An engine plant checks finished engines on its line with cameras. Variants change weekly, so fixed cameras no longer see every face. The plant needs a collaborative robot arm, with its inspection tool, that carries cameras and light round the engine while people work beside it. Workers teach it by leading it by hand. It must stop safely when touched, and a trapped person must be freed with the power off. Floor space is taken: only the line's own cabinet, which feeds cameras and light, and a 48 V supply unit stand in the cell.

The maker builds precision machinery. This is a middle-priced product: cost counts, after safety and accuracy. Tools must pay back at this volume, and a small crew assembles by hand.

| Need | Target or limit |
|---|---|
| Volume | 1,000 a year |
| Payload, tool included | 12 kg, centred up to 125 mm beyond the tool face |
| Reach, shoulder centre to tool face | 1,434 mm |
| Joint speed | 100°/s at base and shoulder, 150°/s at elbow, 200°/s at wrist |
| Joint travel, bare arm | ±300°, elbow ±150° |
| Repeatability | ±0.05 mm |
| Supply | 48 V DC, 500 W typical |
| Sealing | IP54 |
| Mass on the pedestal, tool included | 70 kg at most |
| Footprint without plugs | 360 mm square |
| Pedestal | four M10 threads, 120 mm square |
| Tool face | ISO 9409-1-50-4-M6 |
| Inspection units | two 29 mm square cameras, a 600 x 250 mm flat light, a 44 x 38 x 30 mm code reader |
| Hand force when led | 150 N |
| Safety | no single fault keeps torque on after a stop; performance level d |

# The design

**What the load asks of each joint**

The worst case is the arm held out level; the wrist's side offset can add about 2 N m at most, which I leave out. I estimate the links with their drives at 16.3 kg (upper arm), 4.6 (elbow), 4 (forearm) and 3.6 (wrist).

- J2: 9.81 × (12 × 1.552 + 16.3 × 0.38 + 4.6 × 0.86 + 4 × 1.2 + 3.6 × 1.35) = 377 N m.
- J3: 9.81 × (12 × 0.792 + 4.6 × 0.1 + 4 × 0.45 + 3.6 × 0.59) = 136 N m.
- J4: the load's centre can stand √(150² + 252²) = 293 mm off the roll axis, which gives 35 N m, and at most 40 with the wrist.
- J5: 12 × 9.81 × 0.252 = 30 N m.

**Where the axes and drives go**

1. *Roll at the elbow.* Three parallel joints followed by two at the wrist would also reach every pose, but would carry one more drive out there. With the roll drive in the elbow link, those 4.6 kg hang 0.86 m from J2 instead of about 1.3 m, which saves 20 N m.

2. *Lengths.* Upper arm 760 mm, forearm 540, tool face 127 beyond J5 and 150 to its side: √(1,427² + 150²) = 1,434.9 mm.

3. *Upper arm beside the column.* Its waist lies about 203 mm to the side, so the straight part of the folded forearm passes it with about 80 mm between. An arm in line with the forearm would block the fold.

4. *J1 drive in the shoulder.* From output to drive board it is 176 mm long, and the base is 126 high. So it stands tail up in the column and the base stays free for the controller. A cabinet of its own would need floor that the plant doesn't have.

5. *J2 drive in the upper arm.* In the shoulder it would meet the tail of J1, whose cable finger reaches 289 mm above the foot; a J2 motor on its axis at 350 mm would reach down to 286.

**One drive cartridge in three sizes**

6. *Gear.* A planetary gear with one arcminute of play would let the tool face move 0.4 mm at full reach. Strain wave gears avoid that play and leave a hollow middle.

7. *Sizes.* Rated torque is motor torque × ratio × 0.7.

| Joint | Needs, N m | Rated / peak | Gear, mean | Brake at output | Motor rpm at top speed |
|---|---|---|---|---|---|
| J1, J2 | 377 | 460 / 800 | 586 | 600 | 2,400 |
| J3 | 136 | 189 / 430 | 281 | 250 | 3,000 |
| J4 to J6 | 40 | 45 / 107 | 64 | 80 | up to 4,000 |

   One size down fails at J2 (189 N m) and at J3 (45). J1 carries no gravity load on a level pedestal; it shares J2's cartridge, whose torque goes into swinging about 48 kg m² of arm and load.

8. *Feeling a touch.* Motor current alone includes gear friction. So a torsion tube of 7075 aluminium sits between the rigid spline and the housing. Its 0.8 mm waist carries 800 N m at 36 MPa: 800,000 / (2π × 66.9² × 0.8).

9. *Position.* A 20-bit encoder reads each output. One step is 2π × 1,434 / 2²⁰ = 0.009 mm at the tool.

10. *Screw circles.* At the large joint's output, 800 N m on a 50 mm radius is 16 kN. Twelve M6 of grade 12.9, at about 15 kN each and friction of 0.12, hold 21.6 kN. Bare heads would press on the cast web at about 340 MPa, and those at J3 and J5 at about 320 and 290. The casting yields at about 200 MPa, and loose screws here could let the arm drop beside people, so hardened washers lie under the heads at J1, J2, J3 and J5. At the large joints, washers 12 mm across give 15,000 / (π/4 × (12² − 6.6²)) = 190 MPa; 10 mm at J3 gives about 190 too, and 9 mm at J5 about 140. That is still near the yield, so whether the screws stay tight is to be tested with the washers in place. They are sunk flush into the webs, so the screws keep their full thread and the two cable posts under the base's web keep their room. Under a 12 mm washer 6.4 mm of web remain, which the screw shears at 15,000 / (π × 12 × 6.4) = 62 MPa. At J4 and J6 the same M4 heads as at J5 press bare on turned 6061-T6, at about 290 MPa where it yields at about 275, so they need hardened washers as well before release, for which J6's 8 mm counterbores must widen; whether these screws then stay tight is to be tested too.

**Links that open for the hand**

11. *Cast bodies.* Links built from tube need joints at every bend. A356 castings with 4.5 mm walls join seats and skin in one piece. J2's peak bends the closed 120 mm waist of the upper arm to at most about 18 MPa, so strength there doesn't set the wall. The sections opened under the covers are weaker, and still to be worked out.

12. *Covers.* Five PC-ABS covers open the links for screws and plugs. Steel sleeves under their 40 screws stop the squeeze of a 3 mm foam gasket at 2 mm, whatever the screw torque. Lip seals close the turning seams.

13. *The grip.* It stands on the back of the wrist, in line with J6, with three keys, lamps and an enabling key. Its tower is die-cast aluminium because people pull on it.

**Wires, power and stopping**

14. *Arm wiring* runs through the hollow shafts, inside liners with 19 mm bores in J1 to J3 and 10 mm in J4 to J6. Loose fine wires take the twist between ties.

15. *Tool cables* need a 20 mm sleeve, which 10 mm bores can't pass. They run outside under four straps.

16. *Supply.* 15 A at 48 V gives 720 W, and 36 A is allowed for a second. J2 raising the full load at 120°/s takes 377 × 2.09 = 790 W by itself, so the controller plans moves within the supply.

17. *Stops.* Two relays sit in separate channels; either one takes torque from all drives and applies the brakes. Lines from a rear socket open the brakes from a separate battery box while the arm is dead.

**Foot and inspection tool**

18. *Foot.* Four M12 bolts on a 250 mm circle hold the base to a 320 mm steel octagon. At 800 N m, the closer pairs, 140 mm apart, pull 2.9 kN a bolt. Four countersunk holes take M10 screws into the pedestal.

19. *Tool.* The cameras reach 74 mm behind their plate, so a 113 mm post keeps them and their cables off the flange. The tool weighs about 5 kg, which leaves 7 kg.

**Making**

- Base, shoulder, elbow link, forearm, wrist housing: gravity die casting on sand cores, then milled. Cores form the rooms; seats get solid rings for machining.
- Upper arm: sand cast, since a die over 900 mm long is hard to pay back at 1,000 a year. Both drive seats face one way and are bored in one set-up, which keeps J2 and J3 parallel.
- Plastic covers: injection moulded, with drafted screw wells.
- Wrist cover: pressure die cast with drafted walls.
- Cartridge housings, flanges, sensors, shafts and mounts, hub, ring, tool flange and post: turned. Centring diameters are cut in one chucking where they must agree.
- Panels, floor, plates, brackets, cable fingers: laser-cut; brackets and fingers are bent once.
- Grip shell, cap and light ring: injection moulded. Keys: pressed silicone. Gaskets: die-cut.
- Bought: gears, motors, brakes, encoders, bearings, seals, sockets, light, cameras, code reader.

**Assembly and service**

1. Build each cartridge aside. The round cup enters the rigid spline first, in view; the wave generator comes last, on the motor.
2. Push each cartridge tail first into its link and screw it down.
3. Build upward from the base. J1 is screwed on from below, J2, J3 and J5 through cover openings, all four with washers on their screws; the tool flange is screwed on from its face. J6's cartridge goes in once the wrist is on. The forearm slides over its hub and is drawn tight by eight radial screws.
4. Thread the wiring at mid-travel, then fit floor, panels, grip, gaskets and covers.
5. Test brakes and stop channels, calibrate, bolt to the plate and fit the tool.

A drive board is reached by taking off one cover. The main fuse changes from outside. The base floor opens only downward, with the arm off its plate. That keeps the foot closed, but the plant must still be asked whether it can lift the arm off to change a board; if not, the base needs a door in its side.

**Check against the brief**

- Volume: processes chosen for 1,000 a year; cost not costed, so price and tool payback must be worked out before release.
- Payload: met on static torque in every joint. J4 is closest, at 40 of 45 N m. Bearing suppliers must confirm the tilting loads.
- Reach: met, 1,434.9 mm for 1,434.
- Speed: met joint by joint, at 120, 180 and 235°/s or more where 100, 150 and 200 are asked; not all at once at full load, and J2 lifts the full load at that speed for a second at most, because of the supply.
- Travel: missed at the shoulder. Its drive turns ±360°, but the upper arm's inner side lies about 146 mm out and the plate under the foot reaches 160, so the arm can't swing through straight down; about ±150° from upright is left. A smaller plate wouldn't cure this, since the elbow would hang 760 − 350 = 410 mm below the foot, where the pedestal stands. Question to the plant, to be answered before release: is ±150° enough at the shoulder? The other joints meet it, with ±360°, and ±165° at the elbow. There are no hard stops; software keeps links apart. The outside tool sleeve will allow less. Wire twist in J5, an estimated 2,700°/m per turn, is to be tested.
- Repeatability: to be tested.
- Supply: 48 V met; 500 W typical to be tested.
- IP54: to be tested.
- Mass: not shown yet. The budget is 58.7 kg; my estimate piece by piece is nearer 63.5, less than a tenth under the limit of 70, so the arm is to be weighed before release.
- Footprint: met, 322 mm over the fuse holder, of 360 allowed.
- Pedestal, tool face and inspection units: met, with four holes for M10 120 mm square, four M6 on a 50 mm circle, and places for two 29 mm cameras, the 600 x 250 mm light and the 44 x 38 x 30 mm reader.
- Hand force: to be tested; about 180 N on each of two tower screws.
- Safety: two independent channels are provided, and one stuck relay can't keep torque on; other single faults and the performance level are not yet worked out, so this is open. The force on a person who is touched is to be tested.
- Freeing a trapped person: open. The socket and brake lines are there, but the battery box isn't in the model yet and must be added before release. An opened joint can sink, so how the arm is held meanwhile must be worked out and tried.

design.py (build123d, millimetres) builds the pieces and their assembly, and ends with product, the parts list, where each made piece names the folder of its shop programs. Its other words: bodies: what moves as one, the first standing still; joins: how the copies of a body hold; joints: a tree, each at 0 in the pose drawn; couples: gears, screws, belts and cables; cables: drawn only; order: each copy with the way it comes from, and how far; show: about six seconds of the product at work; stands: false if it is held, hung or bolted down; mounted: what a wall, door or bench holds; yearly: how many are made in a year; spec: the ratings, loads, sizes and flows of such a product; drives: what moves each axis; tools: tool points with their payload; unit: two parts of one bought reducer or screw; harnesses: wires and cables with their ends, holds and runs, cut to length. Part 1 of 4:

FILE: design.py
"""Six-axis collaborative arm, 12 kg, 1434 mm reach, controller in the base, with its inspection tool."""
import math
from collections import namedtuple
from functools import cache

from build123d import *


# ---------------------------------------------------------------- axes
SHOULDER_HEIGHT, UPPER_ARM, FOREARM, WRIST_OFFSET, FLANGE_REACH = 350, 760, 540, 150, 127
POSE = {1: 20.3, 2: 26.5, 3: -134.5, 4: -66, 5: -96.5, 6: 21}  # degrees from straight up
TRAVEL = {1: 360, 2: 360, 3: 165, 4: 360, 5: 360, 6: 360}
SPEED = {1: 120, 2: 120, 3: 180, 4: 235, 5: 240, 6: 240}
J1_FACE, J2_FACE, J3_FACE, J4_FACE, J5_FACE, J6_FACE = 127, 109, 90, 194, 82, 77  # where each drive module seats
SEAM_GAP = 1
FIT, PILOT_FIT, SLIP = 0.01, 0.025, 0.05  # radial clearance in a turned or bored seat, in a link's output pilot and in a milled bore, taken off the shaft
BOND = 0.025  # radial glue gap
GRIP, RUBBER_GRIP = 0.01, 0.3  # interference on the diameter: ball bearing seats (k5, M6), rubber
LEAD_IN, EDGE_BREAK = 0.5, 0.3
SLOT_PLAY, SLOT_TRAVEL = 0.02, 2  # a dowel that only clocks runs in a slot, so much wider and longer than itself

# ---------------------------------------------------------------- links
# Guide rows of a link's skin: y and z on the inside of the bend, y and z on the outside, half width.
SHOULDER_ROWS = ((-96, 127, 96, 127, 96), (-96, 170, 96, 190, 96), (-96, 232, 96, 311, 96), (-96, 255, 96, 394, 96),
                 (-98, 260, 43, 446, 93), (-103, 260, -35, 444, 90), (-108, 260, -108, 440, 90))
UPPER_ARM_ROWS = ((-109, 90, -109, -90, 90), (-116, 90, -166, -91, 91), (-126, 91, -249, -94, 92), (-134, 104, -297, -46, 88),
                  (-141, 140, -295, 48, 82), (-148, 215, -280, 189, 68), (-147, 320, -268, 320, 60), (-143, 450, -262, 450, 60),
                  (-136, 570, -261, 590, 63), (-130, 650, -264, 725, 69), (-128, 678, -265, 797, 72), (-118, 687, -228, 835, 73),
                  (-104, 687, -160, 835, 74), (-90, 687, -90, 833, 73))
ELBOW_ROWS = ((-89, 73, -89, -73, 73), (-80, 73, -30, -73, 73), (-68, 74, 36, -72, 73), (-60, 82, 76, -32, 71),
              (-58, 105, 73, 40, 64), (-55, 160, 58, 140, 57), (-54, 190, 55, 185, 55), (-54, 211, 54, 211, 54))
FOREARM_ROWS = ((-54, 216, 54, 216, 54), (-54, 250, 54, 250, 54), (-54, 300, 54, 300, 54), (-53, 380, 55, 395, 54), (-50, 455, 61, 515, 56),
                (-50, 480, 62, 568, 57), (-57, 489, 32, 596, 55), (-68, 489, -24, 592, 52), (-82, 489, -82, 591, 51))
WRIST_ROWS = ((-77, -99, -77, -201, 51), (-68, -99, -40, -201, 51), (-59, -99, 10, -201, 51), (-53, -96, 45, -195, 51),
              (-51, -91, 51, -155, 51), (-51, -87, 51, -118, 51), (-51, -83, 51, -83, 51))
WALL, DECK, DECK_LAND, LUG_R, BRIDGE_W = 4.5, 7, 8, 5.5, 8  # cast wall, and the deck under each cover
WIRE_WAY_D, WIRE_WAY_DEPTH, GAUGE_ANGLE = 18, 3, 270  # scallops in a module's seat that let its motor and gauge leads pass
MARK_W, MARK_L, J2_MARK, J5_MARK = 3, 4, 218, 35  # notches on both sides of a seam, in line at the joint's zero
COVER_WALL, COVER_GAP, GASKET_T, GASKET_INSET, WELL_WALL, DRAFT = 2.8, 0.8, 1, 0.8, 1.8, 1
# A plastic cover's lip hides a foam gasket, which lies in a rebate of its rim. Under each screw a flanged steel sleeve stands on the deck and sets the squeeze
COVER_LIP, LIP_GAP, FOAM_T, FOAM_ROOM, FOAM_W, FOAM_PLAY = 1.2, 0.4, 3, 2, 4.5, 0.2
LIP_TRIM, LIP_TRIM_RUN = 1.2, 40  # the head cover's tip is cut back to a land of 0.6, which fades out along the seam
LIMITER_D, LIMITER_BORE, LIMITER_FLANGE_D, LIMITER_FLANGE_T, LIMITER_HOLE = 4.5, 3.2, 6.5, 0.5, 5
LIMITERS, STEEP_SEAM = {"short": (7, 1.4), "long": (9, 2.2)}, 19  # length, and depth of its spot face; the long ones stand where the seam is steeper than this

# A cover's seam, seen from the side: on the side (sign of y) it starts at height h and z, rises by slope toward the tip (sign of z),
# and from z = knee curves up with a radius. screws: x and z, mirrored in x. bridge: z of the bar that the harness is tied to.
Seam = namedtuple("Seam", "rows side tip z h slope knee radius screws bridge m deck", defaults=(None, 3, DECK))
SHOULDER_SEAM = Seam(SHOULDER_ROWS, 1, -1, 455, 31, 5.7, 305, 165, ((0, 216), (56, 250), (73, 320), (59, 385), (0, 417)))
ROOT_SEAM = Seam(UPPER_ARM_ROWS, -1, 1, -105, 228, 4.3, 160, 210, ((0, -78), (68, -23), (67, 74), (49, 170), (0, 236)), 120)
HEAD_SEAM = Seam(UPPER_ARM_ROWS, -1, -1, 848, 189, 8.5, 730, 480, ((0, 821), (55, 786), (57, 710), (42, 634), (0, 585)), 668)
ELBOW_SEAM = Seam(ELBOW_ROWS, 1, 1, -85, 14, 8.5, 50, 170, ((0, -60), (44, -37), (53, 17), (39, 76), (0, 108)), 58)
FOREARM_SEAM = Seam(FOREARM_ROWS, 1, -1, 607, 7, 5.7, 485, 150, ((0, 585), (43, 552), (44, 498), (35, 445), (0, 414)), 472)
WRIST_SEAM = Seam(WRIST_ROWS, 1, 1, -215, -44, 15, -195, 135, ((42, -127), (20, -193)), None, 2.5, 11)
WRIST_WINDOW_R, WRIST_RIM = 41, 4
WRIST_FOOT_D, WRIST_SEAT_D, WRIST_FOOT_H, WRIST_SCREW_L = 5, 5.8, 7, 12  # a foot under each screw of the wrist cover stands in a counterbore, clear of its wall by the die casting's 0.25
TOWER = ((44.8, -50), (43, 52), (41.3, 68), (38, 81))  # radius and height of the wrist cover's tower
TOWER_SPIGOT_R, TOWER_SPIGOT_H, TOWER_WALL, TOWER_ROUND, CORE_DRAFT = 31.5, 8, 2.5, 1.5, 3
RED_RING_D, RED_RING_H, RED_RING_SPIGOT_D, RED_RING_SPIGOT_H, ELBOW_END = 108, 4.4, 99, 4, 211
FOREARM_ROOT, HUB_TOP, HUB_SCREW_Z, HUB_SCREWS, HUB_POCKET_D = 216, 248, 227, 8, 66
HUB_SHOULDER_T, HUB_DOWEL_D, HUB_DOWEL_L, HUB_DOWEL_PCD = 7, 5, 12, 78
# Cone-point screws bear on one flank of a V groove in the hub, and so wedge the forearm's shoulder onto its end. They stand HUB_DRAW beyond the groove's middle
HUB_SCREW_M, HUB_SCREW_L, HUB_SCREW_TIP, HUB_GROOVE_FLOOR, HUB_GROOVE_DEPTH, HUB_DRAW = 6, 12, 1.5, 2.5, 3.7, 1.2
BAND_Z, BAND_W, FOIL_T, BAND_ANGLE = 225, 17, 0.3, 358
RATING_PLATE_Z, RATING_PLATE_H, RATING_PLATE_ANGLE = 185, 40, 52
STRAP_W, STRAP_T, SLEEVE_D = 15, 2.5, 20

# ---------------------------------------------------------------- base
PLATE_W, PLATE_CORNER, PLATE_T, PEDESTAL_PITCH = 320, 70, 15, 120
BASE_FLARE = ((139.5, 50), (136, 68), (126, 84), (111, 99), (100, 113), (96, 126))  # radius, height
BASE_R, BASE_SOLE, BASE_MOUTH_R = 141, 7, 92
BASE_ROOM = ((135.5, 7), (134.5, 50), (131, 66), (122, 81), (107, 96), (97, 108), (93.5, 116), (87.5, 116), (86, 88))
BOLT_CIRCLE, BOLT_ANGLE, POCKET_R, POCKET_FLARE, FOOT_H = 250, 56, 14, 12, 10.5
# The base has a round hole for one dowel, and for the other a slot that points at it. Both end blind under a boss
DOWEL_D, DOWEL_X, DOWEL_SUNK, DOWEL_BOSS_D = 8, 118, 10, 16
BOSS_W, BOSS_H, BOSS_CROWN, BOSS_FACE, BOSS_BLEND, POCKET_BLEND = 133, 62, 70, 148, 5, 3
PANEL_W, PANEL_H, PANEL_T, PANEL_Z, PANEL_SUNK, PANEL_CORNER, PANEL_LAND = 118, 52, 4, 34, 5, 5, 8
PANEL_FIELD, PANEL_RIM, PANEL_ARCH = (102, 40), 1, 5  # the sockets stand in a sunken field, under an arched edge
SIDE_FACE, SIDE_W, SIDE_H, SIDE_Z = 135, 50, 44, 36
FLOOR_R, FLOOR_T, FLOOR_TOP, FLOOR_SCREW_R, FLOOR_LEDGE = 104, 4, 4.5, 97.5, 10  # the floor stays clear of what the base stands on
BOARD_T, BOARD_POST = 1.6, 15
BASE_BOARDS = {"Power": (0, -32, 128, 58), "Control": (-25, 32, 78, 58), "Safety": (41, 32, 46, 58)}  # x, y, length, width
INLET_PEGS, INLET_PEG_D = ((-45.7, -1), (-45.7, 15)), 3  # of the power board's Mega-Fit header
RESISTOR, RESISTOR_Y, RESISTOR_PITCH = (100, 50, 9), -32, 90
BASE_FINGER_POST, EARTH_SPOT, RING_LUG_T = 20, (-52, -70), 0.8
# Panel fittings: place on the panel, thread and pitch.
SUPPLY_SOCKET, STOP_SOCKET, FUSE_HOLDER, POWER_BUTTON = ((-33, 0), 20, 1.5), ((7, 4), 16, 1.5), ((38, -10), 12, 1), ((38, 10), 12, 1)
SIDE_SOCKET = ((0, 3), 16, 1.5)
SERVICE_SOCKET, RELEASE_SOCKET = ((-10, 0), 12, 1), ((10, 0), 12, 1)  # on a rear panel of the side panels' size

# ---------------------------------------------------------------- handle, flange and tool
HANDLE_WAIST = ((38, 0), (33.5, 16), (40.5, 34))  # radius, height
HANDLE_WALL, HANDLE_HOLE_R, HANDLE_SCREW_R, HANDLE_ROOM_R, HANDLE_PLATE_R, HANDLE_PLATE_T = 2.5, 14, 22, 30.6, 29, 4
HANDLE_GATE_R, GATE_POCKET_D, GATE_POCKET_H = 35.6, 3, 0.8  # a pocket in the wrist cover's ledge takes the vestige of the handle's gate
LOWER_POST, UPPER_POST, LOWER_BOARD_R, UPPER_BOARD_R = 5, 8, 27, 34
LIGHT_RING_R, LIGHT_RING_H, CAP_T, KEYPAD_R, KEYPAD_T, KEY_PLAY = 41, 2, 3, 33.5, 1.3, 0.3
ROUND_KEY_Y, ROUND_KEY_R, SIDE_KEY_X, SIDE_KEY_R = 19, 9, 14, 31
ENABLE_Z, ENABLE_R, SWITCH_H, KEY_GAP, KEYPAD_SQUEEZE = 22, 6, 2, 0.5, 0.5
FLANGE_D, FLANGE_SPIGOT_H, TOOL_SOCKET_Z = 102, 11, -23
ISO_SPIGOT_D, ISO_RECESS_D, ISO_RECESS_H, ISO_PCD = 63, 31.5, 6, 50  # ISO 9409-1-50-4-M6
POST_L, POST_D, POST_BORE, POST_FLANGE_T, POST_FOOT_D, POST_PCD = 113, 36, 24, 10, 80, 69
TOOL_PLATE, LIGHT, LIGHT_SCREW_SUNK = (400, 200, 8), (600, 250, 22), 4.5
CAMERA_X, CAMERA_W, CAMERA_L, LENS_L, LENS_HOLE_D, LIGHTENING_D = 108, 29, 42, 24, 56, 40
LIGHTENING = [(x, y) for x in (-144, -54, 54, 144) for y in (-55, 55)]
LIGHT_SCREWS = [(x, y) for x in (-186, -93, 0, 93, 186) for y in (-88, 88)] + [(-186, 0), (186, 0)]
SPARE_HOLES = [(s * x, y) for s in (-1, 1) for x, y in ((172, 94), (172, 80), (122, 94), (122, 80), (184, 56), (174, 56), (184, 29), (172, 29))] + [(0, -54), (160, 0)]
BRACKET_W, BRACKET_T, BRACKET_FOOT, BRACKET_H, BRACKET_PITCH, BRACKET_FOOT_HOLE, BRACKET_TOP_HOLE = 29, 4, 48, 58, 16, 36, 46
RANGER, RANGER_AT, RANGER_PITCH, RANGER_POST, RANGER_LENS = (44, 38, 30), LIGHTENING[0], (37, 31), 20, (26, 24)  # it looks through a window of the plate
SIGHT_D, LIGHT_CASE_SCREWS = 40, [(x, y) for x in (-292, 292) for y in (-95, -32, 32, 95)] + [(x, y) for x in (-275, -92, 92, 275) for y in (-117, 117)]

# ---------------------------------------------------------------- standard parts
PITCH = {2.5: 0.45, 3: 0.5, 4: 0.7, 5: 0.8, 6: 1, 8: 1.25, 10: 1.5, 12: 1.75}
CLEAR = {2.5: 2.9, 3: 3.4, 4: 4.5, 5: 5.5, 6: 6.6, 8: 9, 10: 11, 12: 13.5}
CAP_HEAD = {3: (5.5, 2.5), 4: (7, 3), 5: (8.5, 4), 6: (10, 5), 8: (13, 6), 10: (16, 8), 12: (18, 10)}  # ISO 4762: head, key
BUTTON_HEAD = {2.5: (4.7, 1.3, 1.5), 3: (5.7, 1.65, 2)}  # ISO 7380: head, height, key
SUNK_HEAD = {3: (6.7, 2), 4: (9, 2.5), 5: (11.2, 3)}  # ISO 10642: head, key
WASHER = {4: (4.3, 9, 0.8), 5: (5.3, 10, 1), 6: (6.4, 12, 1.6)}  # ISO 7089: bore, outside, thickness
CAST_WEBS = (1, 2, 3, 5)  # joints whose output screws bear on a casting, and so need washers
STANDOFF_AF, STANDOFF_STUD = 5.5, 6
BEARING_W, BEARING_SECTION, TUBE_BEARING_W, SHAFT_SEAL_W, SHAFT_SEAL_SECTION = 7, 6, 4, 4, 3.5  # 68 and 67 series ball bearings, G series seals
SEAL_LAND_HRC, SEAL_LAND_SKIN = 55, 0.6  # a motor shaft is induction-hardened under its seal, so deep before grinding
PRELOAD_T, PRELOAD_W, PRELOAD_H, PRELOAD_ROOM = 0.4, 2.2, 1, 0.6  # wave washer before a motor's front bearing

# ---------------------------------------------------------------- drive modules
SPLINE_SCREWS, CUP_SCREWS, WAVE_SCREWS, WAIST_W, CUP_ROOM, TUBE_PILOT = 16, 8, 6, 5, 1.5, 5
LIP, LIP_H, REAR_FLANGE_T, BEARING_NIP, DISC_Z, DISC_FLOAT, DISC_GRIP = 1.5, 2, 8.5, 0.02, 2.05, 0.75, 5
GEAR_FLANGE_T, TIE_RELIEF_D = 10, 4
RING_H, RING_SCREW_M, RING_SCREW_L, TUBE_BEARING_SUNK, READ_GAP, CHIP_H = 4.5, 2.5, 4, 9, 0.5, 0.6
MOUNT_STEP, MOUNT_T, MOUNT_WALL, MOUNT_THREAD, MOUNT_SLOT_W, MOUNT_BOSS, READER_SUNK, PAD_ROOM, PAD_T = 1.5, 2.8, 7, 4.5, 12, 3.5, 1, 3, 3.2
FINGER_W, FINGER_T, FINGER_TAB, FINGER_POST, POST_PITCH, NOTCH_R, LEAD_HOLE_D, LINER_T = 7, 2, 12, 15, 8, 6, 9, 1


class Module:
    """Sizes of one drive module. z = 0 lies between output bearing and torque sensor; +z runs back to the drive board."""

    def __init__(s, **sizes):
        vars(s).update(sizes)
        s.out_z = -s.ring_w - s.pilot_h - 0.5
        s.web_z = s.out_z - s.web_t
        s.cup_z = s.cup - s.cup_depth  # the cup's floor nests in the output bearing's inner ring
        s.boss_z = s.cup_z + s.boss_t
        s.clamp_z = s.boss_z + s.clamp_t
        s.tube_z = s.cup_z - TUBE_PILOT
        s.motor_z = s.cup + s.spline_w
        s.front_z = s.motor_z + 6
        s.split_z = s.motor_z + GEAR_FLANGE_T  # where the motor comes off the gear
        s.stack_z = s.front_z + BEARING_W + 1 + s.winding
        s.rear_z = s.stack_z + s.stack + s.winding + 1
        s.brake_z = s.rear_z + REAR_FLANGE_T
        s.encoder_z = s.brake_z + s.brake_h + 0.5
        s.shaft_end = s.encoder_z + RING_H
        s.tube_end = s.shaft_end + 0.5 + RING_H
        s.reader_z = s.tube_end + READ_GAP + CHIP_H
        s.mount_z = s.brake_z - MOUNT_STEP
        s.ledge_z = s.mount_z + s.leg_l - MOUNT_THREAD
        s.plate_z = s.reader_z + BOARD_T + MOUNT_T
        s.board_z = s.plate_z + PAD_ROOM
        s.top_z = s.board_z + BOARD_T
        s.case_r = s.spline_d / 2 + LIP
        s.motor_r = s.stator_d / 2 + 6.5
        s.split_r = math.ceil(s.pitch_d / 2) + 1
        s.wave_pcd = (s.shaft_bore + s.nose_d) / 2


LARGE_TAIL = dict(tube_d=25, tube_bore=21, tube_bearing_d=32, shaft_bore=28, nose_d=40, tail_d=40, snap_t=1.5, snap_w=2.3, snap_d=39, snap_land=5.7, brake_seat=38, flats=36, encoder_d=52, brake_h=18, brake_l=25,
                  board_r=50, post_r=46, leg_w=32, leg_l=35, stage_x=24, pad=(14, 40), finger_r=5, tail="large")
SIZE_40 = Module(name="40", ratio=120, rated=460, peak=800, spline_d=135, spline_w=17, spline_pcd=120, spline_m=6, spline_l=35, wave_l=20, pitch_d=101.6, cup=28.5, cup_depth=34,
                 boss_d=64, boss_t=8, boss_bore=32, cup_pcd=50, cup_m=10, cup_l=25, clamp_t=5, flange_d=161, flange_t=7, seal_h=4, sensor_r=66.5, sensor_t=8.5, waist_t=0.8,
                 bore=140, land=16, mount_pcd=151, mount_m=5, mount_n=12, mount_l=25, keep_l=14, ring_w=20, ring_t=8, ring_d=140, hub_d=116, pilot_h=3.5,
                 out_pcd=100, out_m=6, out_n=12, out_l=20, web_t=8, web_hole=76, dowel=6,
                 stator_d=115, stack=32, gap_d=87, rotor_bore=72, winding=6.5, rim=2.8, brake_d=84, brake_pcd=76, lead_r=49, tie_l=65, **LARGE_TAIL)
SIZE_32 = Module(name="32", ratio=100, rated=189, peak=430, spline_d=110, spline_w=14, spline_pcd=100, spline_m=5, spline_l=30, wave_l=16, pitch_d=81.3, cup=24, cup_depth=28,
                 boss_d=52, boss_t=6.5, boss_bore=26, cup_pcd=40, cup_m=8, cup_l=20, clamp_t=4, flange_d=132, flange_t=6, seal_h=3, sensor_r=54.6, sensor_t=7, waist_t=0.6,
                 bore=115, land=14, mount_pcd=123.5, mount_m=4, mount_n=12, mount_l=20, keep_l=12, ring_w=16, ring_t=6.5, ring_d=114, hub_d=94, pilot_h=3.5,
                 out_pcd=80, out_m=5, out_n=12, out_l=16, web_t=7, web_hole=60, dowel=5,
                 stator_d=85, stack=26, gap_d=63, rotor_bore=51, winding=5.5, rim=2.2, brake_d=69, brake_pcd=62, lead_r=40, tie_l=55, **LARGE_TAIL)
SIZE_20 = Module(name="20", ratio=100, rated=45, peak=107, spline_d=70, spline_w=7.5, spline_pcd=62, spline_m=3, spline_l=18, wave_l=10, pitch_d=50.8, cup=21, cup_depth=21.5,
                 boss_d=32, boss_t=4, boss_bore=16, cup_pcd=24, cup_m=5, cup_l=14, clamp_t=3, flange_d=89, flange_t=5, seal_h=2.5, sensor_r=34.5, sensor_t=4, waist_t=0.5,
                 bore=75, land=12, mount_pcd=82, mount_m=3, mount_n=8, mount_l=16, keep_l=10, ring_w=11, ring_t=5.5, ring_d=75, hub_d=60, pilot_h=2.5,
                 out_pcd=48, out_m=4, out_n=8, out_l=12, web_t=6, web_hole=32, dowel=4,
                 stator_d=60, stack=13, gap_d=43, rotor_bore=33, winding=3.5, rim=1.8, brake_d=50, brake_pcd=44, lead_r=28, tie_l=40,
                 tube_d=15, tube_bore=12, tube_bearing_d=21, shaft_bore=17, nose_d=30, tail_d=25, snap_t=1.2, snap_w=1.75, snap_d=24.2, snap_land=3.6, brake_seat=24.5, flats=23, encoder_d=36, brake_h=11, brake_l=16,
                 board_r=37, post_r=33, leg_w=24, leg_l=30, stage_x=14.5, pad=(8, 28), finger_r=3.2, tail="small")
SIZE = {1: SIZE_40, 2: SIZE_40, 3: SIZE_32, 4: SIZE_20, 5: SIZE_20, 6: SIZE_20}
TAIL = {"large": SIZE_40, "small": SIZE_20}  # the module in which the pieces behind the motor are drawn

# ---------------------------------------------------------------- frames
AT_BASE = Pos(0, 0, PLATE_T)
AT_SHOULDER = AT_BASE * Rot(0, 0, POSE[1])
AT_UPPER_ARM = AT_SHOULDER * Pos(0, 0, SHOULDER_HEIGHT) * Rot(0, POSE[2], 0)
AT_ELBOW = AT_UPPER_ARM * Pos(0, 0, UPPER_ARM) * Rot(0, POSE[3], 0)
AT_FOREARM = AT_ELBOW * Rot(0, 0, POSE[4])
AT_WRIST = AT_FOREARM * Pos(0, 0, FOREARM) * Rot(0, POSE[5], 0) * Rot(-90, 0, 0)
AT_FLANGE = AT_WRIST * Pos(0, -FLANGE_REACH, -WRIST_OFFSET) * Rot(90, 0, 0) * Rot(0, 0, POSE[6])
ON_TOWER = Pos(0, 0, -WRIST_OFFSET) * Rot(-90, 0, 0)
AT_HANDLE = AT_WRIST * ON_TOWER * Pos(0, 0, TOWER[-1][1])
AT_TOOL = AT_FLANGE * Pos(0, 0, POST_L)
# Each module in the link that houses it, and its output in the link that it is screwed to.
SEAT = {1: Pos(0, 0, J1_FACE - SIZE_40.flange_t),
        2: Pos(0, SIZE_40.flange_t - J2_FACE, 0) * Rot(90, 0, 90),
        3: Pos(0, SIZE_32.flange_t - J3_FACE, UPPER_ARM) * Rot(90, 0, -120),
        4: Pos(0, 0, J4_FACE + SIZE_20.flange_t) * Rot(180, 0, -135),
        5: Pos(0, -J5_FACE - SIZE_20.flange_t, FOREARM) * Rot(-90, 0, 45),
        6: Pos(0, -J6_FACE - SIZE_20.flange_t, -WRIST_OFFSET) * Rot(-90, 0, 180)}
OUTPUT = {1: SEAT[1],
          2: Pos(0, SIZE_40.flange_t - J2_FACE, SHOULDER_HEIGHT) * Rot(90, 0, 0),
          3: Pos(0, SIZE_32.flange_t - J3_FACE, 0) * Rot(90, 0, 0),
          4: Pos(0, 0, J4_FACE + SIZE_20.flange_t) * Rot(180, 0, 0),
          5: Pos(0, 0, -J5_FACE - SIZE_20.flange_t),
          6: Pos(0, 0, J6_FACE + SIZE_20.flange_t - FLANGE_REACH) * Rot(180, 0, 0)}
FRAME = {"base": AT_BASE, "shoulder": AT_SHOULDER, "upper arm": AT_UPPER_ARM, "elbow": AT_ELBOW, "forearm": AT_FOREARM, "wrist": AT_WRIST, "flange": AT_FLANGE}
HOUSED_IN = {1: "shoulder", 2: "upper arm", 3: "upper arm", 4: "elbow", 5: "forearm", 6: "wrist"}
SCREWED_TO = {1: "base", 2: "shoulder", 3: "elbow", 4: "forearm", 5: "wrist", 6: "flange"}
AT_MODULE = {j: FRAME[HOUSED_IN[j]] * SEAT[j] for j in SIZE}
AT_OUTPUT = {j: FRAME[SCREWED_TO[j]] * OUTPUT[j] for j in SIZE}
ON_PANEL = Pos(0, PANEL_SUNK - BOSS_FACE, PANEL_Z) * Rot(90, 0, 0)
ON_SIDES = [Rot(0, 0, turn) * Pos(0, -SIDE_FACE, SIDE_Z) * Rot(90, 0, 0) for turn in (-90, 90, 180)]
ON_REAR = ON_SIDES[2]
ON_TOOL_SOCKET = Pos(0, FLANGE_D / 2 - 2, TOOL_SOCKET_Z) * Rot(-90, 0, 0)
UP, DOWN = (Align.CENTER, Align.CENTER, Align.MIN), (Align.CENTER, Align.CENTER, Align.MAX)


# ================================================================ sketches and hole patterns
def sin(degrees):
    return math.sin(math.radians(degrees))


def cos(degrees):
    return math.cos(math.radians(degrees))


def tan(degrees):
    return math.tan(math.radians(degrees))


def polar(r, angle):
    return r * cos(angle), r * sin(angle)


def circle_of(pcd, count, start=0):
    return [polar(pcd / 2, start + 360 * k / count) for k in range(count)]


def corners(w, h):
    return [(x * w / 2, y * h / 2) for x, y in ((-1, -1), (1, -1), (1, 1), (-1, 1))]


def above(z):
    return Pos(0, 0, z)


def below(z):
    return Pos(0, 0, z) * Rot(180, 0, 0)


def radial(r, z, count, start=0):
    return [Rot(0, 0, start + 360 * k / count) * Pos(r, 0, z) * Rot(0, 90, 0) for k in range(count)]


def chamfered(profile):
    """Corners (r, z) of a turned profile; a third number chamfers that corner."""
    points = []
    for before, (r, z, *size), after in zip(profile[-1:] + profile[:-1], profile, profile[1:] + profile[:1]):
        for other in (before, after) if size else ():
            share = size[0] / math.hypot(other[0] - r, other[1] - z)
            points.append((r + (other[0] - r) * share, z + (other[1] - z) * share))
        if not size:
            points.append((r, z))
    return points


def half_section(profile):
    with BuildSketch(Plane.XZ) as section:
        with BuildLine():
            Polyline(*chamfered(list(profile)), close=True)
        make_face()
    return section.sketch


def ring_section(r0, r1, z0, z1, edge=0):
    return half_section([(r, z, edge) if edge else (r, z) for r, z in ((r0, z0), (r1, z0), (r1, z1), (r0, z1))])


def revolved(profile):
    with BuildPart() as solid:
        revolve(half_section(profile), Axis.Z)
    return solid.part


# Holes enter the face `at` against its z. kind: drill, ream or tap. head: counterbore (diameter, depth). sink: countersink diameter.
Holes = namedtuple("Holes", "name at spots d depth kind through head sink pitch", defaults=("drill", True, None, None, None))


def tapped(name, at, spots, m, depth, through=False, pitch=None):
    return Holes(name, at, spots, m, depth, "tap", through, None, None, pitch or PITCH[m])


def tap_drill(holes):
    """Diameter and depth of the hole under a thread."""
    return round(holes.d - holes.pitch + 0.001, 2 if holes.d <= 3 else 1), holes.depth + (0 if holes.through else 3 * holes.pitch)


def bores(patterns):
    """The solids that hole patterns take out."""
    solids = []
    for h in patterns:
        r, mouth = h.d / 2, [(h.d / 2, 0)]
        if h.head:
            mouth = [(h.head[0] / 2, 0), (h.head[0] / 2, -h.head[1]), (r, -h.head[1])]
        if h.sink:
            mouth = [(h.sink / 2 + LEAD_IN, LEAD_IN), (mouth[0][0], mouth[0][0] - h.sink / 2), *mouth[1:]]
        floor = [(r, -h.depth)]
        if h.kind == "tap" and not h.through:
            core, depth = tap_drill(h)
            floor += [(core / 2, -h.depth), (core / 2, -depth)]
        tool = revolved([(0, mouth[0][1]), *mouth, *floor, (0, floor[-1][1])])
        solids += [h.at * Pos(x, y) * tool for x, y in h.spots]
    return solids


def turned_piece(profile, patterns=()):
    with BuildPart() as piece:
        revolve(half_section(profile), Axis.Z)
        if patterns:
            add(bores(patterns), mode=Mode.SUBTRACT)
    return piece.part


# ================================================================ skins and seams
def faired(rows, u):
    """The row at u (0 to the last row's number) on the cubic spline that the guide rows control."""
    rows = [[2 * a - b for a, b in zip(rows[0], rows[1])], *rows, [2 * a - b for a, b in zip(rows[-1], rows[-2])]]
    k = max(0, min(int(u), len(rows) - 4))
    t = u - k
    weights = ((1 - t) ** 3, 3 * t ** 3 - 6 * t * t + 4, -3 * t ** 3 + 3 * t * t + 3 * t + 1, t ** 3)
    return [sum(w * row[i] for w, row in zip(weights, rows[k:])) / 6 for i in range(5)]


def skin_point(rows, u, angle, depth=0):
    """A point of the oval section at u, angle 0 on the outside of the bend, depth under the skin."""
    def point(u, angle):
        y0, z0, y1, z1, half = faired(rows, u)
        share = (1 + cos(angle)) / 2
        return Vector(half * sin(angle), y0 + (y1 - y0) * share, z0 + (z1 - z0) * share)

    here = point(u, angle)
    if not depth:
        return here
    inward = point(u, angle + 180) - here
    normal = (point(u + 0.01, angle) - point(u - 0.01, angle)).cross(point(u, angle + 1) - point(u, angle - 1)).normalized()
    if u in (0, len(rows) - 1):
        normal = inward.normalized()
    return here + normal * math.copysign(1, normal.dot(inward)) * depth


@cache
def skin(rows, depth=0):
    """A link's outer body, lofted round its bend through oval sections; with depth, the room inside it."""
    sections = [[skin_point(rows, k / 4, 200 + angle, depth) for angle in range(0, 361, 10)] for k in range(4 * len(rows) - 3)]
    mantle = Face.make_surface_from_array_of_points(sections, tol=0.08 if depth > COVER_LIP else 0.02, min_deg=3, max_deg=5)
    ends = [Face(Wire(edge)) for edge in mantle.edges() if (edge @ 0 - edge @ 1).length < 0.001]
    return Solid(Shell([mantle, *ends]))


def seam_point(seam, run, lift=0):
    """(y, z) of the seam, run mm along it from the knee, lifted toward the cover."""
    angle = seam.slope + math.degrees(max(run, 0) / seam.radius)
    along = seam.radius * (sin(angle) - sin(seam.slope)) + min(run, 0) * cos(angle) - lift * sin(angle)
    rise = seam.radius * (cos(seam.slope) - cos(angle)) + min(run, 0) * sin(angle) + lift * cos(angle)
    return seam.side * (seam.h + abs(seam.knee - seam.z) * tan(seam.slope) + rise), seam.knee + seam.tip * along


def seam_run(seam, z):
    along = seam.tip * (z - seam.knee)
    if along < 0:
        return along / cos(seam.slope)
    return seam.radius * (math.asin(min(along / seam.radius + sin(seam.slope), 1)) - math.radians(seam.slope))


def seam_height(seam, z):
    return seam.side * seam_point(seam, seam_run(seam, z))[0]


def seam_slope(seam, z):
    return seam.slope + math.degrees(max(seam_run(seam, z), 0) / seam.radius)


def seam_ends(seam):
    """The runs between which the seam crosses its link."""
    crest = max(seam.side * row[2] for row in seam.rows) + 8
    rise = crest - seam_height(seam, seam.knee)
    return seam_run(seam, seam.z), seam.radius * (math.acos(cos(seam.slope) - rise / seam.radius) - math.radians(seam.slope))


def cover_side(seam, lift=0, half=110, over=60):
    """All that lies on the cover's side of a seam."""
    first, last = seam_ends(seam)
    a, knee, mid, b = (seam_point(seam, run, lift) for run in (first, 0, last / 2, last))
    top = b[0] + seam.side * over
    with BuildPart() as side:
        with BuildSketch(Plane.YZ.offset(-half)):
            with BuildLine():
                ThreePointArc(knee, mid, b)
                Polyline(b, (top, b[1]), (top, a[1]), a, knee)
            make_face()
        extrude(amount=2 * half, dir=(1, 0, 0))
    return side.part


@cache
def seam_rim(seam, depth=0, lift=0):
    """The line in which a seam meets the skin, laid flat: x and run. With depth and lift, so far under the skin and over the seam."""
    rim = (skin(seam.rows, depth) & cover_side(seam, lift)).faces().filter_by(GeomType.BSPLINE).sort_by(SortBy.AREA)[-1].outer_wire()
    return [Vector(p.X, seam_run(seam, p.Z + seam.tip * lift * sin(seam_slope(seam, p.Z)))) for p in rim.positions([(k + 0.5) / 48 for k in range(48)])]


def seam_outline(seam, inset, depth=0, lift=0):
    """(x, z) round a seam's rim, drawn in by inset."""
    flat = seam_rim(seam, depth, lift)
    turn = math.copysign(1, sum(a.cross(b).Z for a, b in zip(flat, flat[1:] + flat[:1])))
    drawn = [p + Vector(0, 0, turn).cross(b - a).normalized() * inset for a, p, b in zip(flat[-1:] + flat, flat, flat[1:] + flat[:1])]
    return [(p.X, seam_point(seam, p.Y)[1]) for p in drawn]


def seam_screws(seam):
    return [(side * x, z) for x, z in seam.screws for side in ((1, -1) if x else (1,))]


def on_seam(seam, x, z, lift=0):
    """A place over the seam whose z looks out of the cover."""
    return Pos(x, seam.side * (seam_height(seam, z) + lift), z) * Rot(-90 * seam.side, 0, 0)


def limiter_kind(seam, z):
    return "long" if seam_slope(seam, z) > STEEP_SEAM else "short"


def screw_lift(seam, z):
    """How far the floor of a screw's well lies over the seam."""
    if seam is WRIST_SEAM:
        rise = seam_height(seam, z + seam.tip * seam.m) - seam_height(seam, z) + COVER_GAP
        return round(max(rise + 1.2, WRIST_RIM), 1)
    length, sunk = LIMITERS[limiter_kind(seam, z)]
    return length - sunk


def lugged(seam, outline):
    """An opening in x and z, with a lug at each screw."""
    edge = Edge.make_spline([Vector(p) for p in seam_outline(seam, 0)], periodic=True)
    with BuildSketch() as opening:
        with BuildLine():
            Spline(*outline, periodic=True)
        make_face()
        for screw in seam_screws(seam):
            SlotCenterPoint(edge.closest_points(screw)[0], screw, 2 * LUG_R, mode=Mode.SUBTRACT)
    return opening.sketch


def window(seam, bridged=True):
    """The opening in the deck, in x and z."""
    with BuildSketch() as opening:
        if seam is WRIST_SEAM:
            with Locations((0, -WRIST_OFFSET)):
                Circle(WRIST_WINDOW_R)
        else:
            add(lugged(seam, seam_outline(seam, DECK_LAND)))
        if seam.bridge and bridged:
            with Locations((0, seam.bridge)):
                Rectangle(200, BRIDGE_W, mode=Mode.SUBTRACT)
    return opening.sketch


def through_y(sketch):
    with BuildPart() as prism:
        extrude(Plane.XZ.offset(-400) * sketch, amount=800, dir=(0, -1, 0))
    return prism.part


def deck_holes(seam):
    if seam is WRIST_SEAM:
        return [holes for head in screw_places(seam) for holes in (Holes("seats of the cover's feet", head, [(0, 0)], WRIST_SEAT_D, WRIST_FOOT_H, through=False),
                                                                   tapped("cover screws", head * above(-WRIST_FOOT_H), [(0, 0)], seam.m, WRIST_SCREW_L - WRIST_FOOT_H + 1))]
    return [tapped("cover screws", on_seam(seam, x, z, 2.5), [(0, 0)], seam.m, 14)._replace(head=(LIMITER_HOLE, 2.5 + LIMITERS[limiter_kind(seam, z)][1])) for x, z in seam_screws(seam)]


# ================================================================ cast links
def seat_steps(s):
    """Bores of a module's seat from its face inward: radius and depth."""
    return [(s.bore / 2, s.land + 0.5)]


def elbow_steps():
    s, sunk = SIZE_20, ELBOW_END - J4_FACE
    return [(RED_RING_SPIGOT_D / 2, RED_RING_SPIGOT_H + 0.3), (s.flange_d / 2 + 0.75, sunk), (s.bore / 2, sunk + s.land + 0.5)]


def socket_steps(s):
    """Bores round a module's output: seal seat, room for the bearing, pilot and cable hole."""
    mouth = s.flange_t - SEAM_GAP
    return [(s.flange_d / 2 + s.seal_h, mouth), (s.flange_d / 2 + 0.75, mouth - s.out_z - s.pilot_h), (s.hub_d / 2, mouth - s.out_z), (s.web_hole / 2, mouth - s.web_z + 0.5)]


def stepped(steps):
    """The profile of stepped bores under z = 0, each with a lead-in."""
    profile, top = [], 0
    for r, depth in steps:
        profile += [(r + LEAD_IN, -top), (r, -top - LEAD_IN), (r, -depth)]
        top = depth
    return profile


def mount_spots(s):
    return circle_of(s.mount_pcd, s.mount_n, 180 / s.mount_n)


def output_spots(s):
    return circle_of(s.out_pcd, s.out_n, 180 / s.out_n)


def output_holes(j):
    s = SIZE[j]
    return [Holes("output screws", OUTPUT[j] * above(s.out_z), output_spots(s), CLEAR[s.out_m], s.web_t)]


def washer_seats(j):
    """Spot faces that take the output screws' washers flush with the web."""
    s = SIZE[j]
    _, d, t = WASHER[s.out_m]
    return Holes("washer seats", OUTPUT[j] * below(s.web_z), output_spots(s), d + 0.5, t, through=False)


def dowel_slot(d):
    with BuildSketch() as slot:
        SlotOverall(d + SLOT_TRAVEL, d + SLOT_PLAY)
    return slot.sketch


def on_output_dowel(j):
    # The pilot centres the driven piece, and the dowel clocks it in a radial slot
    return OUTPUT[j] * Pos(SIZE[j].out_pcd / 2, 0, SIZE[j].out_z)


# A machined end of a link: its face (z outward), outer radius, bores, holes, the depth and radius of the metal round them,
# the direction of its zero mark in the link, and the places of its wire ways.
Port = namedtuple("Port", "joint face r steps holes depth fill_r web mark ways", defaults=(None, ()))


def seat_port(j, r, mark=None):
    s = SIZE[j]
    steps = elbow_steps() if j == 4 else seat_steps(s)
    sunk = ELBOW_END - J4_FACE if j == 4 else 0
    through = s is SIZE_40  # its screws reach so near the ring's cored back that their holes go through
    holes = tapped("module screws", SEAT[j] * below(s.flange_t), mount_spots(s), s.mount_m, s.land if through else s.mount_l - s.ring_t - s.flange_t + 1.5, through)
    ways = [SEAT[j] * Pos(polar((s.bore - WIRE_WAY_D) / 2 + WIRE_WAY_DEPTH, angle)) * below(s.flange_t) for angle in (0, GAUGE_ANGLE)]
    return Port(j, SEAT[j] * below(s.flange_t - sunk), r, steps, [holes], sunk + s.land, r + 8, False, mark, ways)


def socket_port(j, r, mark):
    s = SIZE[j]
    return Port(j, OUTPUT[j] * above(s.flange_t - SEAM_GAP), r, socket_steps(s), [*output_holes(j), washer_seats(j)], s.flange_t - SEAM_GAP - s.web_z, r + 3, True, mark)


HUB_SEAT, HUB_DOWELS = HUB_TOP - FOREARM_ROOT, circle_of(HUB_DOWEL_PCD, 1)
HUB_PORT = Port(4, below(FOREARM_ROOT), 54, [(SIZE_20.flange_d / 2, HUB_SEAT), (HUB_POCKET_D / 2, HUB_SEAT + HUB_SHOULDER_T + 0.5)],
                [Holes("hub dowel", below(HUB_TOP), HUB_DOWELS, HUB_DOWEL_D, HUB_SHOULDER_T, "ream")], HUB_SEAT + HUB_SHOULDER_T, 62, False)
HUB_TAPS = [tapped("hub screws", at, [(0, 0)], HUB_SCREW_M, 10, True) for at in radial(HUB_PORT.r, HUB_SCREW_Z, HUB_SCREWS)]
MARKS = {1: (0, -1, 0), 2: (cos(J2_MARK), 0, sin(J2_MARK)), 3: (0, 0, 1), 5: (cos(J5_MARK), 0, -sin(J5_MARK))}
Link = namedtuple("Link", "rows ports seams")
SHOULDER = Link(SHOULDER_ROWS, (seat_port(1, 96, MARKS[1]), socket_port(2, 90, MARKS[2])), (SHOULDER_SEAM,))
UPPER_LINK = Link(UPPER_ARM_ROWS, (seat_port(2, 90, MARKS[2]), seat_port(3, 73, MARKS[3])), (ROOT_SEAM, HEAD_SEAM))
ELBOW = Link(ELBOW_ROWS, (socket_port(3, 73, MARKS[3]), seat_port(4, 54)), (ELBOW_SEAM,))
FORE_LINK = Link(FOREARM_ROWS, (HUB_PORT, seat_port(5, 51, MARKS[5])), (FOREARM_SEAM,))
WRIST = Link(WRIST_ROWS, (socket_port(5, 51, (cos(J5_MARK), sin(J5_MARK), 0)), seat_port(6, 51)), (WRIST_SEAM,))


def port_bore(port):
    profile = stepped(port.steps)
    return port.face * revolved([(0, 1), (profile[0][0], 1), *profile, (0, profile[-1][1])])


def on_mark(port):
    """On a port's rim at its zero mark; x looks outward."""
    return Plane(port.face.position, port.mark, Plane(port.face).z_dir).location * Pos(port.r, 0)


def port_notches(port):
    """What the dowel's slot, the zero mark and the wire ways take out."""
    s = SIZE[port.joint]
    with BuildPart() as notches:
        if port.web:
            extrude(on_output_dowel(port.joint) * dowel_slot(s.dowel), -s.web_t)
        if port.mark:
            with BuildSketch(on_mark(port) * Pos(2, 0, 1)):
                SlotCenterToCenter(4, MARK_W)
            extrude(amount=-MARK_L - 1)
        for at in port.ways:
            with Locations(at * above(1)):
                Cylinder(WIRE_WAY_D / 2, s.land + 1.5, align=DOWN)
    return notches.part


def link_room(link):
    """The cored room of a link, between its end rings and under its decks."""
    with BuildPart() as room:
        add(skin(link.rows, WALL))
        for port in link.ports:
            with Locations(port.face):
                Cylinder(port.fill_r, 2 * port.depth, mode=Mode.SUBTRACT)
        for seam in link.seams:
            add(cover_side(seam, -seam.deck) - through_y(window(seam)), mode=Mode.SUBTRACT)
    return room.part


def wrist_driver_way():
    """Lets the driver reach the J5 output screws."""
    port = WRIST.ports[0]
    with BuildPart() as way_in:
        with Locations(port.face * above(-port.depth)):
            Cylinder(SIZE[5].out_pcd / 2 + 7, 60, align=DOWN)
    return way_in.part


def cast_link(link, more_holes=()):
    with BuildPart() as casting:
        add(skin(link.rows))
        for seam in link.seams:
            add(cover_side(seam), mode=Mode.SUBTRACT)
        add(link_room(link), mode=Mode.SUBTRACT)
        for port in link.ports:
            add(port_bore(port), mode=Mode.SUBTRACT)
            if port.mark or port.ways:
                add(port_notches(port), mode=Mode.SUBTRACT)
        if link is WRIST:
            add(wrist_driver_way(), mode=Mode.SUBTRACT)
        holes = [h for port in link.ports for h in port.holes] + [h for seam in link.seams for h in deck_holes(seam)]
        add(bores([*holes, *more_holes]), mode=Mode.SUBTRACT)
    return casting.part


def make_shoulder():
    return cast_link(SHOULDER)


def make_upper_arm():
    return cast_link(UPPER_LINK)


def make_elbow_link():
    return cast_link(ELBOW)


def make_forearm():
    return cast_link(FORE_LINK, HUB_TAPS)


def make_wrist_housing():
    return cast_link(WRIST)


# ================================================================ covers and gaskets
def screw_places(seam):
    return [on_seam(seam, x, z, screw_lift(seam, z)) for x, z in seam_screws(seam)]


def limiter_places(seam, kind):
    return [place for place, (_, z) in zip(screw_places(seam), seam_screws(seam)) if limiter_kind(seam, z) == kind]


def make_limiter(kind):
    bore, r, flange, length = LIMITER_BORE / 2, LIMITER_D / 2, LIMITER_FLANGE_D / 2, LIMITERS[kind][0]
    return turned_piece([(bore, -length), (r, -length, 0.1), (r, 0), (flange, 0), (flange, LIMITER_FLANGE_T), (bore, LIMITER_FLANGE_T)])


def seam_gap(seam):
    return COVER_GAP if seam is WRIST_SEAM else LIP_GAP


def screw_wells(seam):
    """With the screws' holes, but for the wrist cover's, which are drilled."""
    r, hole = BUTTON_HEAD[seam.m][0] / 2, LIMITER_HOLE / 2
    r, height, floor = (r + 0.3, 10, [(0, 0)]) if seam is WRIST_SEAM else (r + 0.65, 60, [(0, -12), (hole - 12 * tan(DRAFT), -12), (hole, 0)])
    well = revolved([*floor, (r, 0), (r + height * tan(DRAFT), height), (0, height)])
    return [place * well for place in screw_places(seam)]

def lip_trim(seam):
    """Blunts the lip at a cover's tip, where the seam runs flat into the skin."""
    rim = seam_rim(seam, 0, LIP_GAP)
    end = max(p.Y for p in rim)
    tip, over = (Vector(0, *seam_point(seam, end, lift)) for lift in (0, 1))
    plane = Plane(tip, (1, 0, 0), over - tip)
    near = sorted((p for p in rim if end - p.Y < 1.6 * LIP_TRIM_RUN), key=lambda p: p.X)
    line = [tuple(plane.to_local_coords(Vector(p.X, *seam_point(seam, p.Y - LIP_TRIM * (1 - ((end - p.Y) / LIP_TRIM_RUN) ** 4), LIP_GAP))))[:2] for p in near]
    beyond = plane.to_local_coords(Vector(0, *seam_point(seam, end + 10))).Y
    with BuildPart() as trim:
        with BuildSketch(plane):
            with BuildLine():
                Spline(*line)
                Polyline(line[-1], (1.5 * line[-1][0], beyond), (1.5 * line[0][0], beyond), line[0])
            make_face()
        extrude(amount=12, both=True)
    return trim.part


def cover_outside(seam):
    with BuildPart() as body:
        add(skin(seam.rows))
        if seam is WRIST_SEAM:
            add(cover_side(seam, WRIST_RIM + COVER_GAP), mode=Mode.SUBTRACT)
            add(tower(0))
            with Locations(ON_TOWER * Pos(0, HANDLE_GATE_R, TOWER[-1][1])):
                Cone(GATE_POCKET_D / 2 - GATE_POCKET_H * tan(CORE_DRAFT), GATE_POCKET_D / 2, GATE_POCKET_H, align=DOWN, mode=Mode.SUBTRACT)
        add(cover_side(seam, -3, 115, 70), mode=Mode.INTERSECT)
        add(screw_wells(seam), mode=Mode.SUBTRACT)
        if seam is HEAD_SEAM:
            add(lip_trim(seam), mode=Mode.SUBTRACT)
    return body.part


def cover_room(seam):
    if seam is WRIST_SEAM:
        return tower(TOWER_WALL) + rim_chamfer()
    r = BUTTON_HEAD[seam.m][0] / 2 + 0.5 + WELL_WALL
    with BuildPart() as hollow:
        add(skin(seam.rows, COVER_WALL))
        add(cover_side(seam, -1, 115, 70), mode=Mode.INTERSECT)
        with Locations(*[place * above(-16) for place in screw_places(seam)]):
            Cone(r, r + 76 * tan(DRAFT), 76, align=UP, mode=Mode.SUBTRACT)
    with BuildPart() as room:  # with the gasket's rebate
        add(skin(seam.rows, COVER_LIP))
        add(cover_side(seam, -2, 115, 70), mode=Mode.INTERSECT)
        add(cover_side(seam, FOAM_ROOM) - hollow.part, mode=Mode.SUBTRACT)
    return room.part


def tower(depth):
    """The wrist cover's tower with the spigot for the handle, or with depth the room inside."""
    foot, neck, mid, (top_r, top) = [(r - depth, z) for r, z in TOWER]
    spigot = TOWER_SPIGOT_R - depth
    with BuildPart() as body:
        with BuildSketch(Plane.XZ) as section:
            with BuildLine():
                ThreePointArc(neck, mid, (top_r + 0.35 * depth, top - depth))
                Polyline((top_r + 0.35 * depth, top - depth), (spigot + 2.5, top - depth), (spigot, top + TOWER_SPIGOT_H - depth),
                         (0, top + TOWER_SPIGOT_H - depth), (0, foot[1]), foot, neck)
            make_face()
            fillet(section.vertices().sort_by_distance((spigot, top + TOWER_SPIGOT_H - depth, 0))[0], TOWER_ROUND)
        revolve(axis=Axis.Z)
    return ON_TOWER * body.part


def rim_chamfer():
    """Blunts the inner edge of the wrist cover's rim, where the seam cuts the tower's wall steeply."""
    (r0, y0), (r1, y1), rim = *TOWER[:2], []
    for angle in range(5, 365, 10):
        y = 0
        for _ in range(3):
            x, z = polar(r0 + (r1 - r0) * (y - y0) / (y1 - y0) - TOWER_WALL + 1.2, angle)
            y = seam_height(WRIST_SEAM, z - WRIST_OFFSET) + COVER_GAP / cos(WRIST_SEAM.slope + math.degrees(seam_run(WRIST_SEAM, z - WRIST_OFFSET) / WRIST_SEAM.radius))
        rim.append((x, y, z))
    rings = [[(x / 4, y0 - 20, z / 4) for x, _, z in rim], rim, [(x / 4, y1, z / 4) for x, _, z in rim]]
    return Pos(0, 0, -WRIST_OFFSET) * Solid.make_loft([Wire(Edge.make_spline([Vector(p) for p in ring], periodic=True, parameters=list(range(37)))) for ring in rings], ruled=True)


def tower_holes():
    """The cored holes for the wires and the handle's screws, which widen toward the inside."""
    top = ON_TOWER * above(TOWER[-1][1] + TOWER_SPIGOT_H)
    return [at * revolved([(0, 0), (r, 0), (r + TOWER_WALL * tan(CORE_DRAFT), -TOWER_WALL), (0, -TOWER_WALL)])
            for r, spots in ((HANDLE_HOLE_R, [(0, 0)]), (CLEAR[3] / 2, HANDLE_SCREWS)) for at in at_spots(top, spots)]


def wrist_feet():
    """The screws clamp their ends to the housing: so they take the handle's loads and stop the gasket's squeeze."""
    r = WRIST_FOOT_D / 2
    foot = revolved([(0, -WRIST_FOOT_H), (r, -WRIST_FOOT_H, 0.3), (r + WRIST_FOOT_H * tan(DRAFT), 0), (0, 0)])
    return [place * foot for place in screw_places(WRIST_SEAM)]


def wrist_screw_holes():
    return [Holes("screws", head, [(0, 0)], CLEAR[WRIST_SEAM.m], WRIST_FOOT_H) for head in screw_places(WRIST_SEAM)]


def moulded_cover(seam):
    with BuildPart() as cover:
        add(cover_outside(seam))
        add(cover_side(seam, seam_gap(seam)), mode=Mode.INTERSECT)
        add(cover_room(seam), mode=Mode.SUBTRACT)
        if seam is WRIST_SEAM:
            add(wrist_feet())
            add(tower_holes() + bores(wrist_screw_holes()), mode=Mode.SUBTRACT)
    return cover.part


def make_shoulder_cover():
    return moulded_cover(SHOULDER_SEAM)


def make_root_cover():
    return moulded_cover(ROOT_SEAM)


def make_head_cover():
    return moulded_cover(HEAD_SEAM)


def make_elbow_cover():
    return moulded_cover(ELBOW_SEAM)


def make_forearm_cover():
    return moulded_cover(FOREARM_SEAM)


def make_wrist_cover():
    return moulded_cover(WRIST_SEAM)


def gasket_outline(seam):
    wrist = seam is WRIST_SEAM
    with BuildSketch() as outline:
        with BuildLine():
            Spline(*(seam_outline(seam, GASKET_INSET) if wrist else seam_outline(seam, FOAM_PLAY, COVER_LIP, FOAM_ROOM)), periodic=True)
        make_face()
        add(window(seam) if wrist else lugged(seam, seam_outline(seam, FOAM_PLAY + FOAM_W, COVER_LIP, FOAM_ROOM)), mode=Mode.SUBTRACT)
        for x, z in seam_screws(seam):
            lean = 0 if wrist else FOAM_ROOM / 2 * sin(seam_slope(seam, z))  # the sleeves stand aslant to the gasket
            with Locations((x, z + seam.tip * lean)):
                Circle(WRIST_FOOT_D / 2 + 0.8 if wrist else LIMITER_D / 2 + lean, mode=Mode.SUBTRACT)
    return outline.sketch


def gasket_t(seam):
    return GASKET_T if seam is WRIST_SEAM else FOAM_T


def make_gasket(seam):
    """Lies on the deck. The covers squeeze their closed-cell EPDM foam by a third, the wrist cover its rubber by a fifth."""
    seat = [face for face in (cover_side(seam) & through_y(gasket_outline(seam))).faces() if seam.side * face.normal_at().Y < -0.3]
    with BuildPart() as gasket:
        add(Solid.thicken(Shell(seat), -gasket_t(seam)))
    return gasket.part


def strap_loop(rows, u, angle):
    """Where a strap holds the sleeve; z runs along the link."""
    return Plane(skin_point(rows, u, angle, -SLEEVE_D / 2 - STRAP_T / 2), z_dir=skin_point(rows, u + 0.05, angle) - skin_point(rows, u - 0.05, angle))


def make_strap(rows, u, angle):
    step = STRAP_W / 2 / ((skin_point(rows, u + 0.05, 90) - skin_point(rows, u - 0.05, 90)).length / 0.1)
    outer, inner = ([flat_oval(rows, v, proud) for v in (u - step, u, u + step)] for proud in (STRAP_T, 0.05))
    eye, foot = strap_loop(rows, u, angle), skin_point(rows, u, angle, -STRAP_T / 4)
    with BuildPart() as strap:
        with Locations(eye):
            Cylinder(SLEEVE_D / 2 + STRAP_T, STRAP_W - 3)
        split(bisect_by=Plane(foot, z_dir=eye.origin - foot))
        add(Solid(Shell([*[Shell.make_loft(ovals).face() for ovals in (outer, inner)], *[Face(outer[k], [inner[k]]) for k in (0, -1)]])))
        with Locations(eye):
            Cylinder(SLEEVE_D / 2, 2 * STRAP_W, mode=Mode.SUBTRACT)
    return strap.part


def flat_oval(rows, u, proud):
    points = [skin_point(rows, u, 189 + 18 * k) for k in range(20)]
    return Wire(Edge.make_spline([p + (p - points[k - 10]).normalized() * proud for k, p in enumerate(points)], periodic=True, parameters=list(range(21))))


# ================================================================ base
def bolt_angles():
    return [-90 - BOLT_ANGLE, -90 + BOLT_ANGLE, 90 - BOLT_ANGLE, 90 + BOLT_ANGLE]


def bolt_spots():
    return [polar(BOLT_CIRCLE / 2, angle) for angle in bolt_angles()]


def bolt_pocket(wall, floor):
    """A pocket that flares outward and upward from a foot bolt, on +x."""
    with BuildPart() as pocket:
        for z in (floor, J1_FACE):
            r = POCKET_R + wall + (z - FOOT_H) * tan(2)
            x, y = BOLT_CIRCLE / 2 - r * sin(POCKET_FLARE), r * cos(POCKET_FLARE)
            with BuildSketch(Plane.XY.offset(z)):
                with BuildLine():
                    ThreePointArc((x, y), (BOLT_CIRCLE / 2 - r, 0), (x, -y))
                    Polyline((x, -y), (x + 40, -y - 40 * tan(POCKET_FLARE)), (x + 40, y + 40 * tan(POCKET_FLARE)), (x, y))
                make_face()
        loft(ruled=True)
    return pocket.part


def panel_boss(wall, face, sole):
    w = BOSS_W / 2 - wall
    with BuildPart() as boss:
        with BuildSketch(Plane.XZ.offset(90)) as front:
            with BuildLine():
                Polyline((2 - w, BOSS_H - wall), (-w, sole), (w, sole), (w - 2, BOSS_H - wall))
                ThreePointArc((w - 2, BOSS_H - wall), (0, BOSS_CROWN - wall), (2 - w, BOSS_H - wall))
            make_face()
            fillet(front.vertices().sort_by(Axis.Y)[-2:], 9 - wall)
        extrude(amount=face - 90, dir=(0, -1, 0))
    return boss.part


def flare_edges(body, where):
    """Edges of the base's flared face, between feet and neck, whose middles lie in some place."""
    flare = body.faces().filter_by(GeomType.REVOLUTION) + body.faces().filter_by(GeomType.CONE)
    return [edge for edge in dict.fromkeys(flare.edges()) if len([face for face in flare if edge in face.edges()]) == 1 and FOOT_H + 1 < (edge @ 0.5).Z < BASE_FLARE[-1][1] - 1 and where(edge @ 0.5)]


def base_outside(stock=0):
    """The base as the die forms it; stock lies on sole, neck and panel face."""
    neck_r, top = BASE_FLARE[-1]
    with BuildPart() as body:
        with BuildSketch(Plane.XZ):
            with BuildLine():
                Spline(*BASE_FLARE, tangents=((-0.03, 1), (-0.1, 1)))
                Polyline((neck_r, top), *([(neck_r - 0.3, top + stock)] if stock else []), (0, top + stock), (0, -stock), (BASE_R + 0.03 * stock, -stock), BASE_FLARE[0])
            make_face()
        revolve(axis=Axis.Z)
        add(panel_boss(0, BOSS_FACE + stock, -stock))
        fillet(flare_edges(body.part, lambda at: abs(at.X) < BOSS_W / 2 + 1), BOSS_BLEND)
        add([Rot(0, 0, angle) * bolt_pocket(0, FOOT_H) for angle in bolt_angles()], mode=Mode.SUBTRACT)
        fillet(flare_edges(body.part, lambda at: min(math.dist((at.X, at.Y), spot) for spot in bolt_spots()) < 2 * POCKET_R), POCKET_BLEND)
    return body.part


def base_room():
    with BuildPart() as room:
        revolve(half_section([(0, BASE_SOLE), *BASE_ROOM, (0, BASE_ROOM[-1][1])]), Axis.Z)
        with Locations((0, SIDE_FACE - 7)):
            Box(2 * (SIDE_FACE - 7), 400, 400, align=(Align.CENTER, Align.MAX, Align.CENTER), mode=Mode.INTERSECT)
        add(panel_boss(5, BOSS_FACE - PANEL_SUNK - 7, BASE_SOLE))
        add([Rot(0, 0, angle) * bolt_pocket(WALL, 0) for angle in bolt_angles()], mode=Mode.SUBTRACT)
        Cylinder(FLOOR_R + 5, FLOOR_LEDGE, align=UP, mode=Mode.SUBTRACT)
        with BuildSketch():
            SlotCenterToCenter(2 * DOWEL_X, DOWEL_BOSS_D)
        extrude(amount=FLOOR_LEDGE, mode=Mode.SUBTRACT)
        Cylinder(BASE_MOUTH_R, 2 * (FLOOR_LEDGE + 1))
    return room.part


def panel_spots(w, h, arch=0):
    """A screw in each corner, and one under the crown of an arch."""
    return corners(w - 9, h - 9) + [(0, (h - 9) / 2 + arch)] * bool(arch)


def panel_outline(w, h, corner=PANEL_CORNER, arch=0):
    low_left, low_right, top_right, top_left = corners(w, h)
    with BuildSketch() as outline:
        if arch:
            with BuildLine():
                Polyline(top_left, low_left, low_right, top_right)
                ThreePointArc(top_right, (0, h / 2 + arch), top_left)
            make_face()
            fillet(outline.vertices(), corner)
        else:
            RectangleRounded(w, h, corner)
    return outline.sketch


def arc_angle(s, length):
    """The angle of so much of the circle on which a drive board's screws lie."""
    return math.degrees(length / s.post_r)
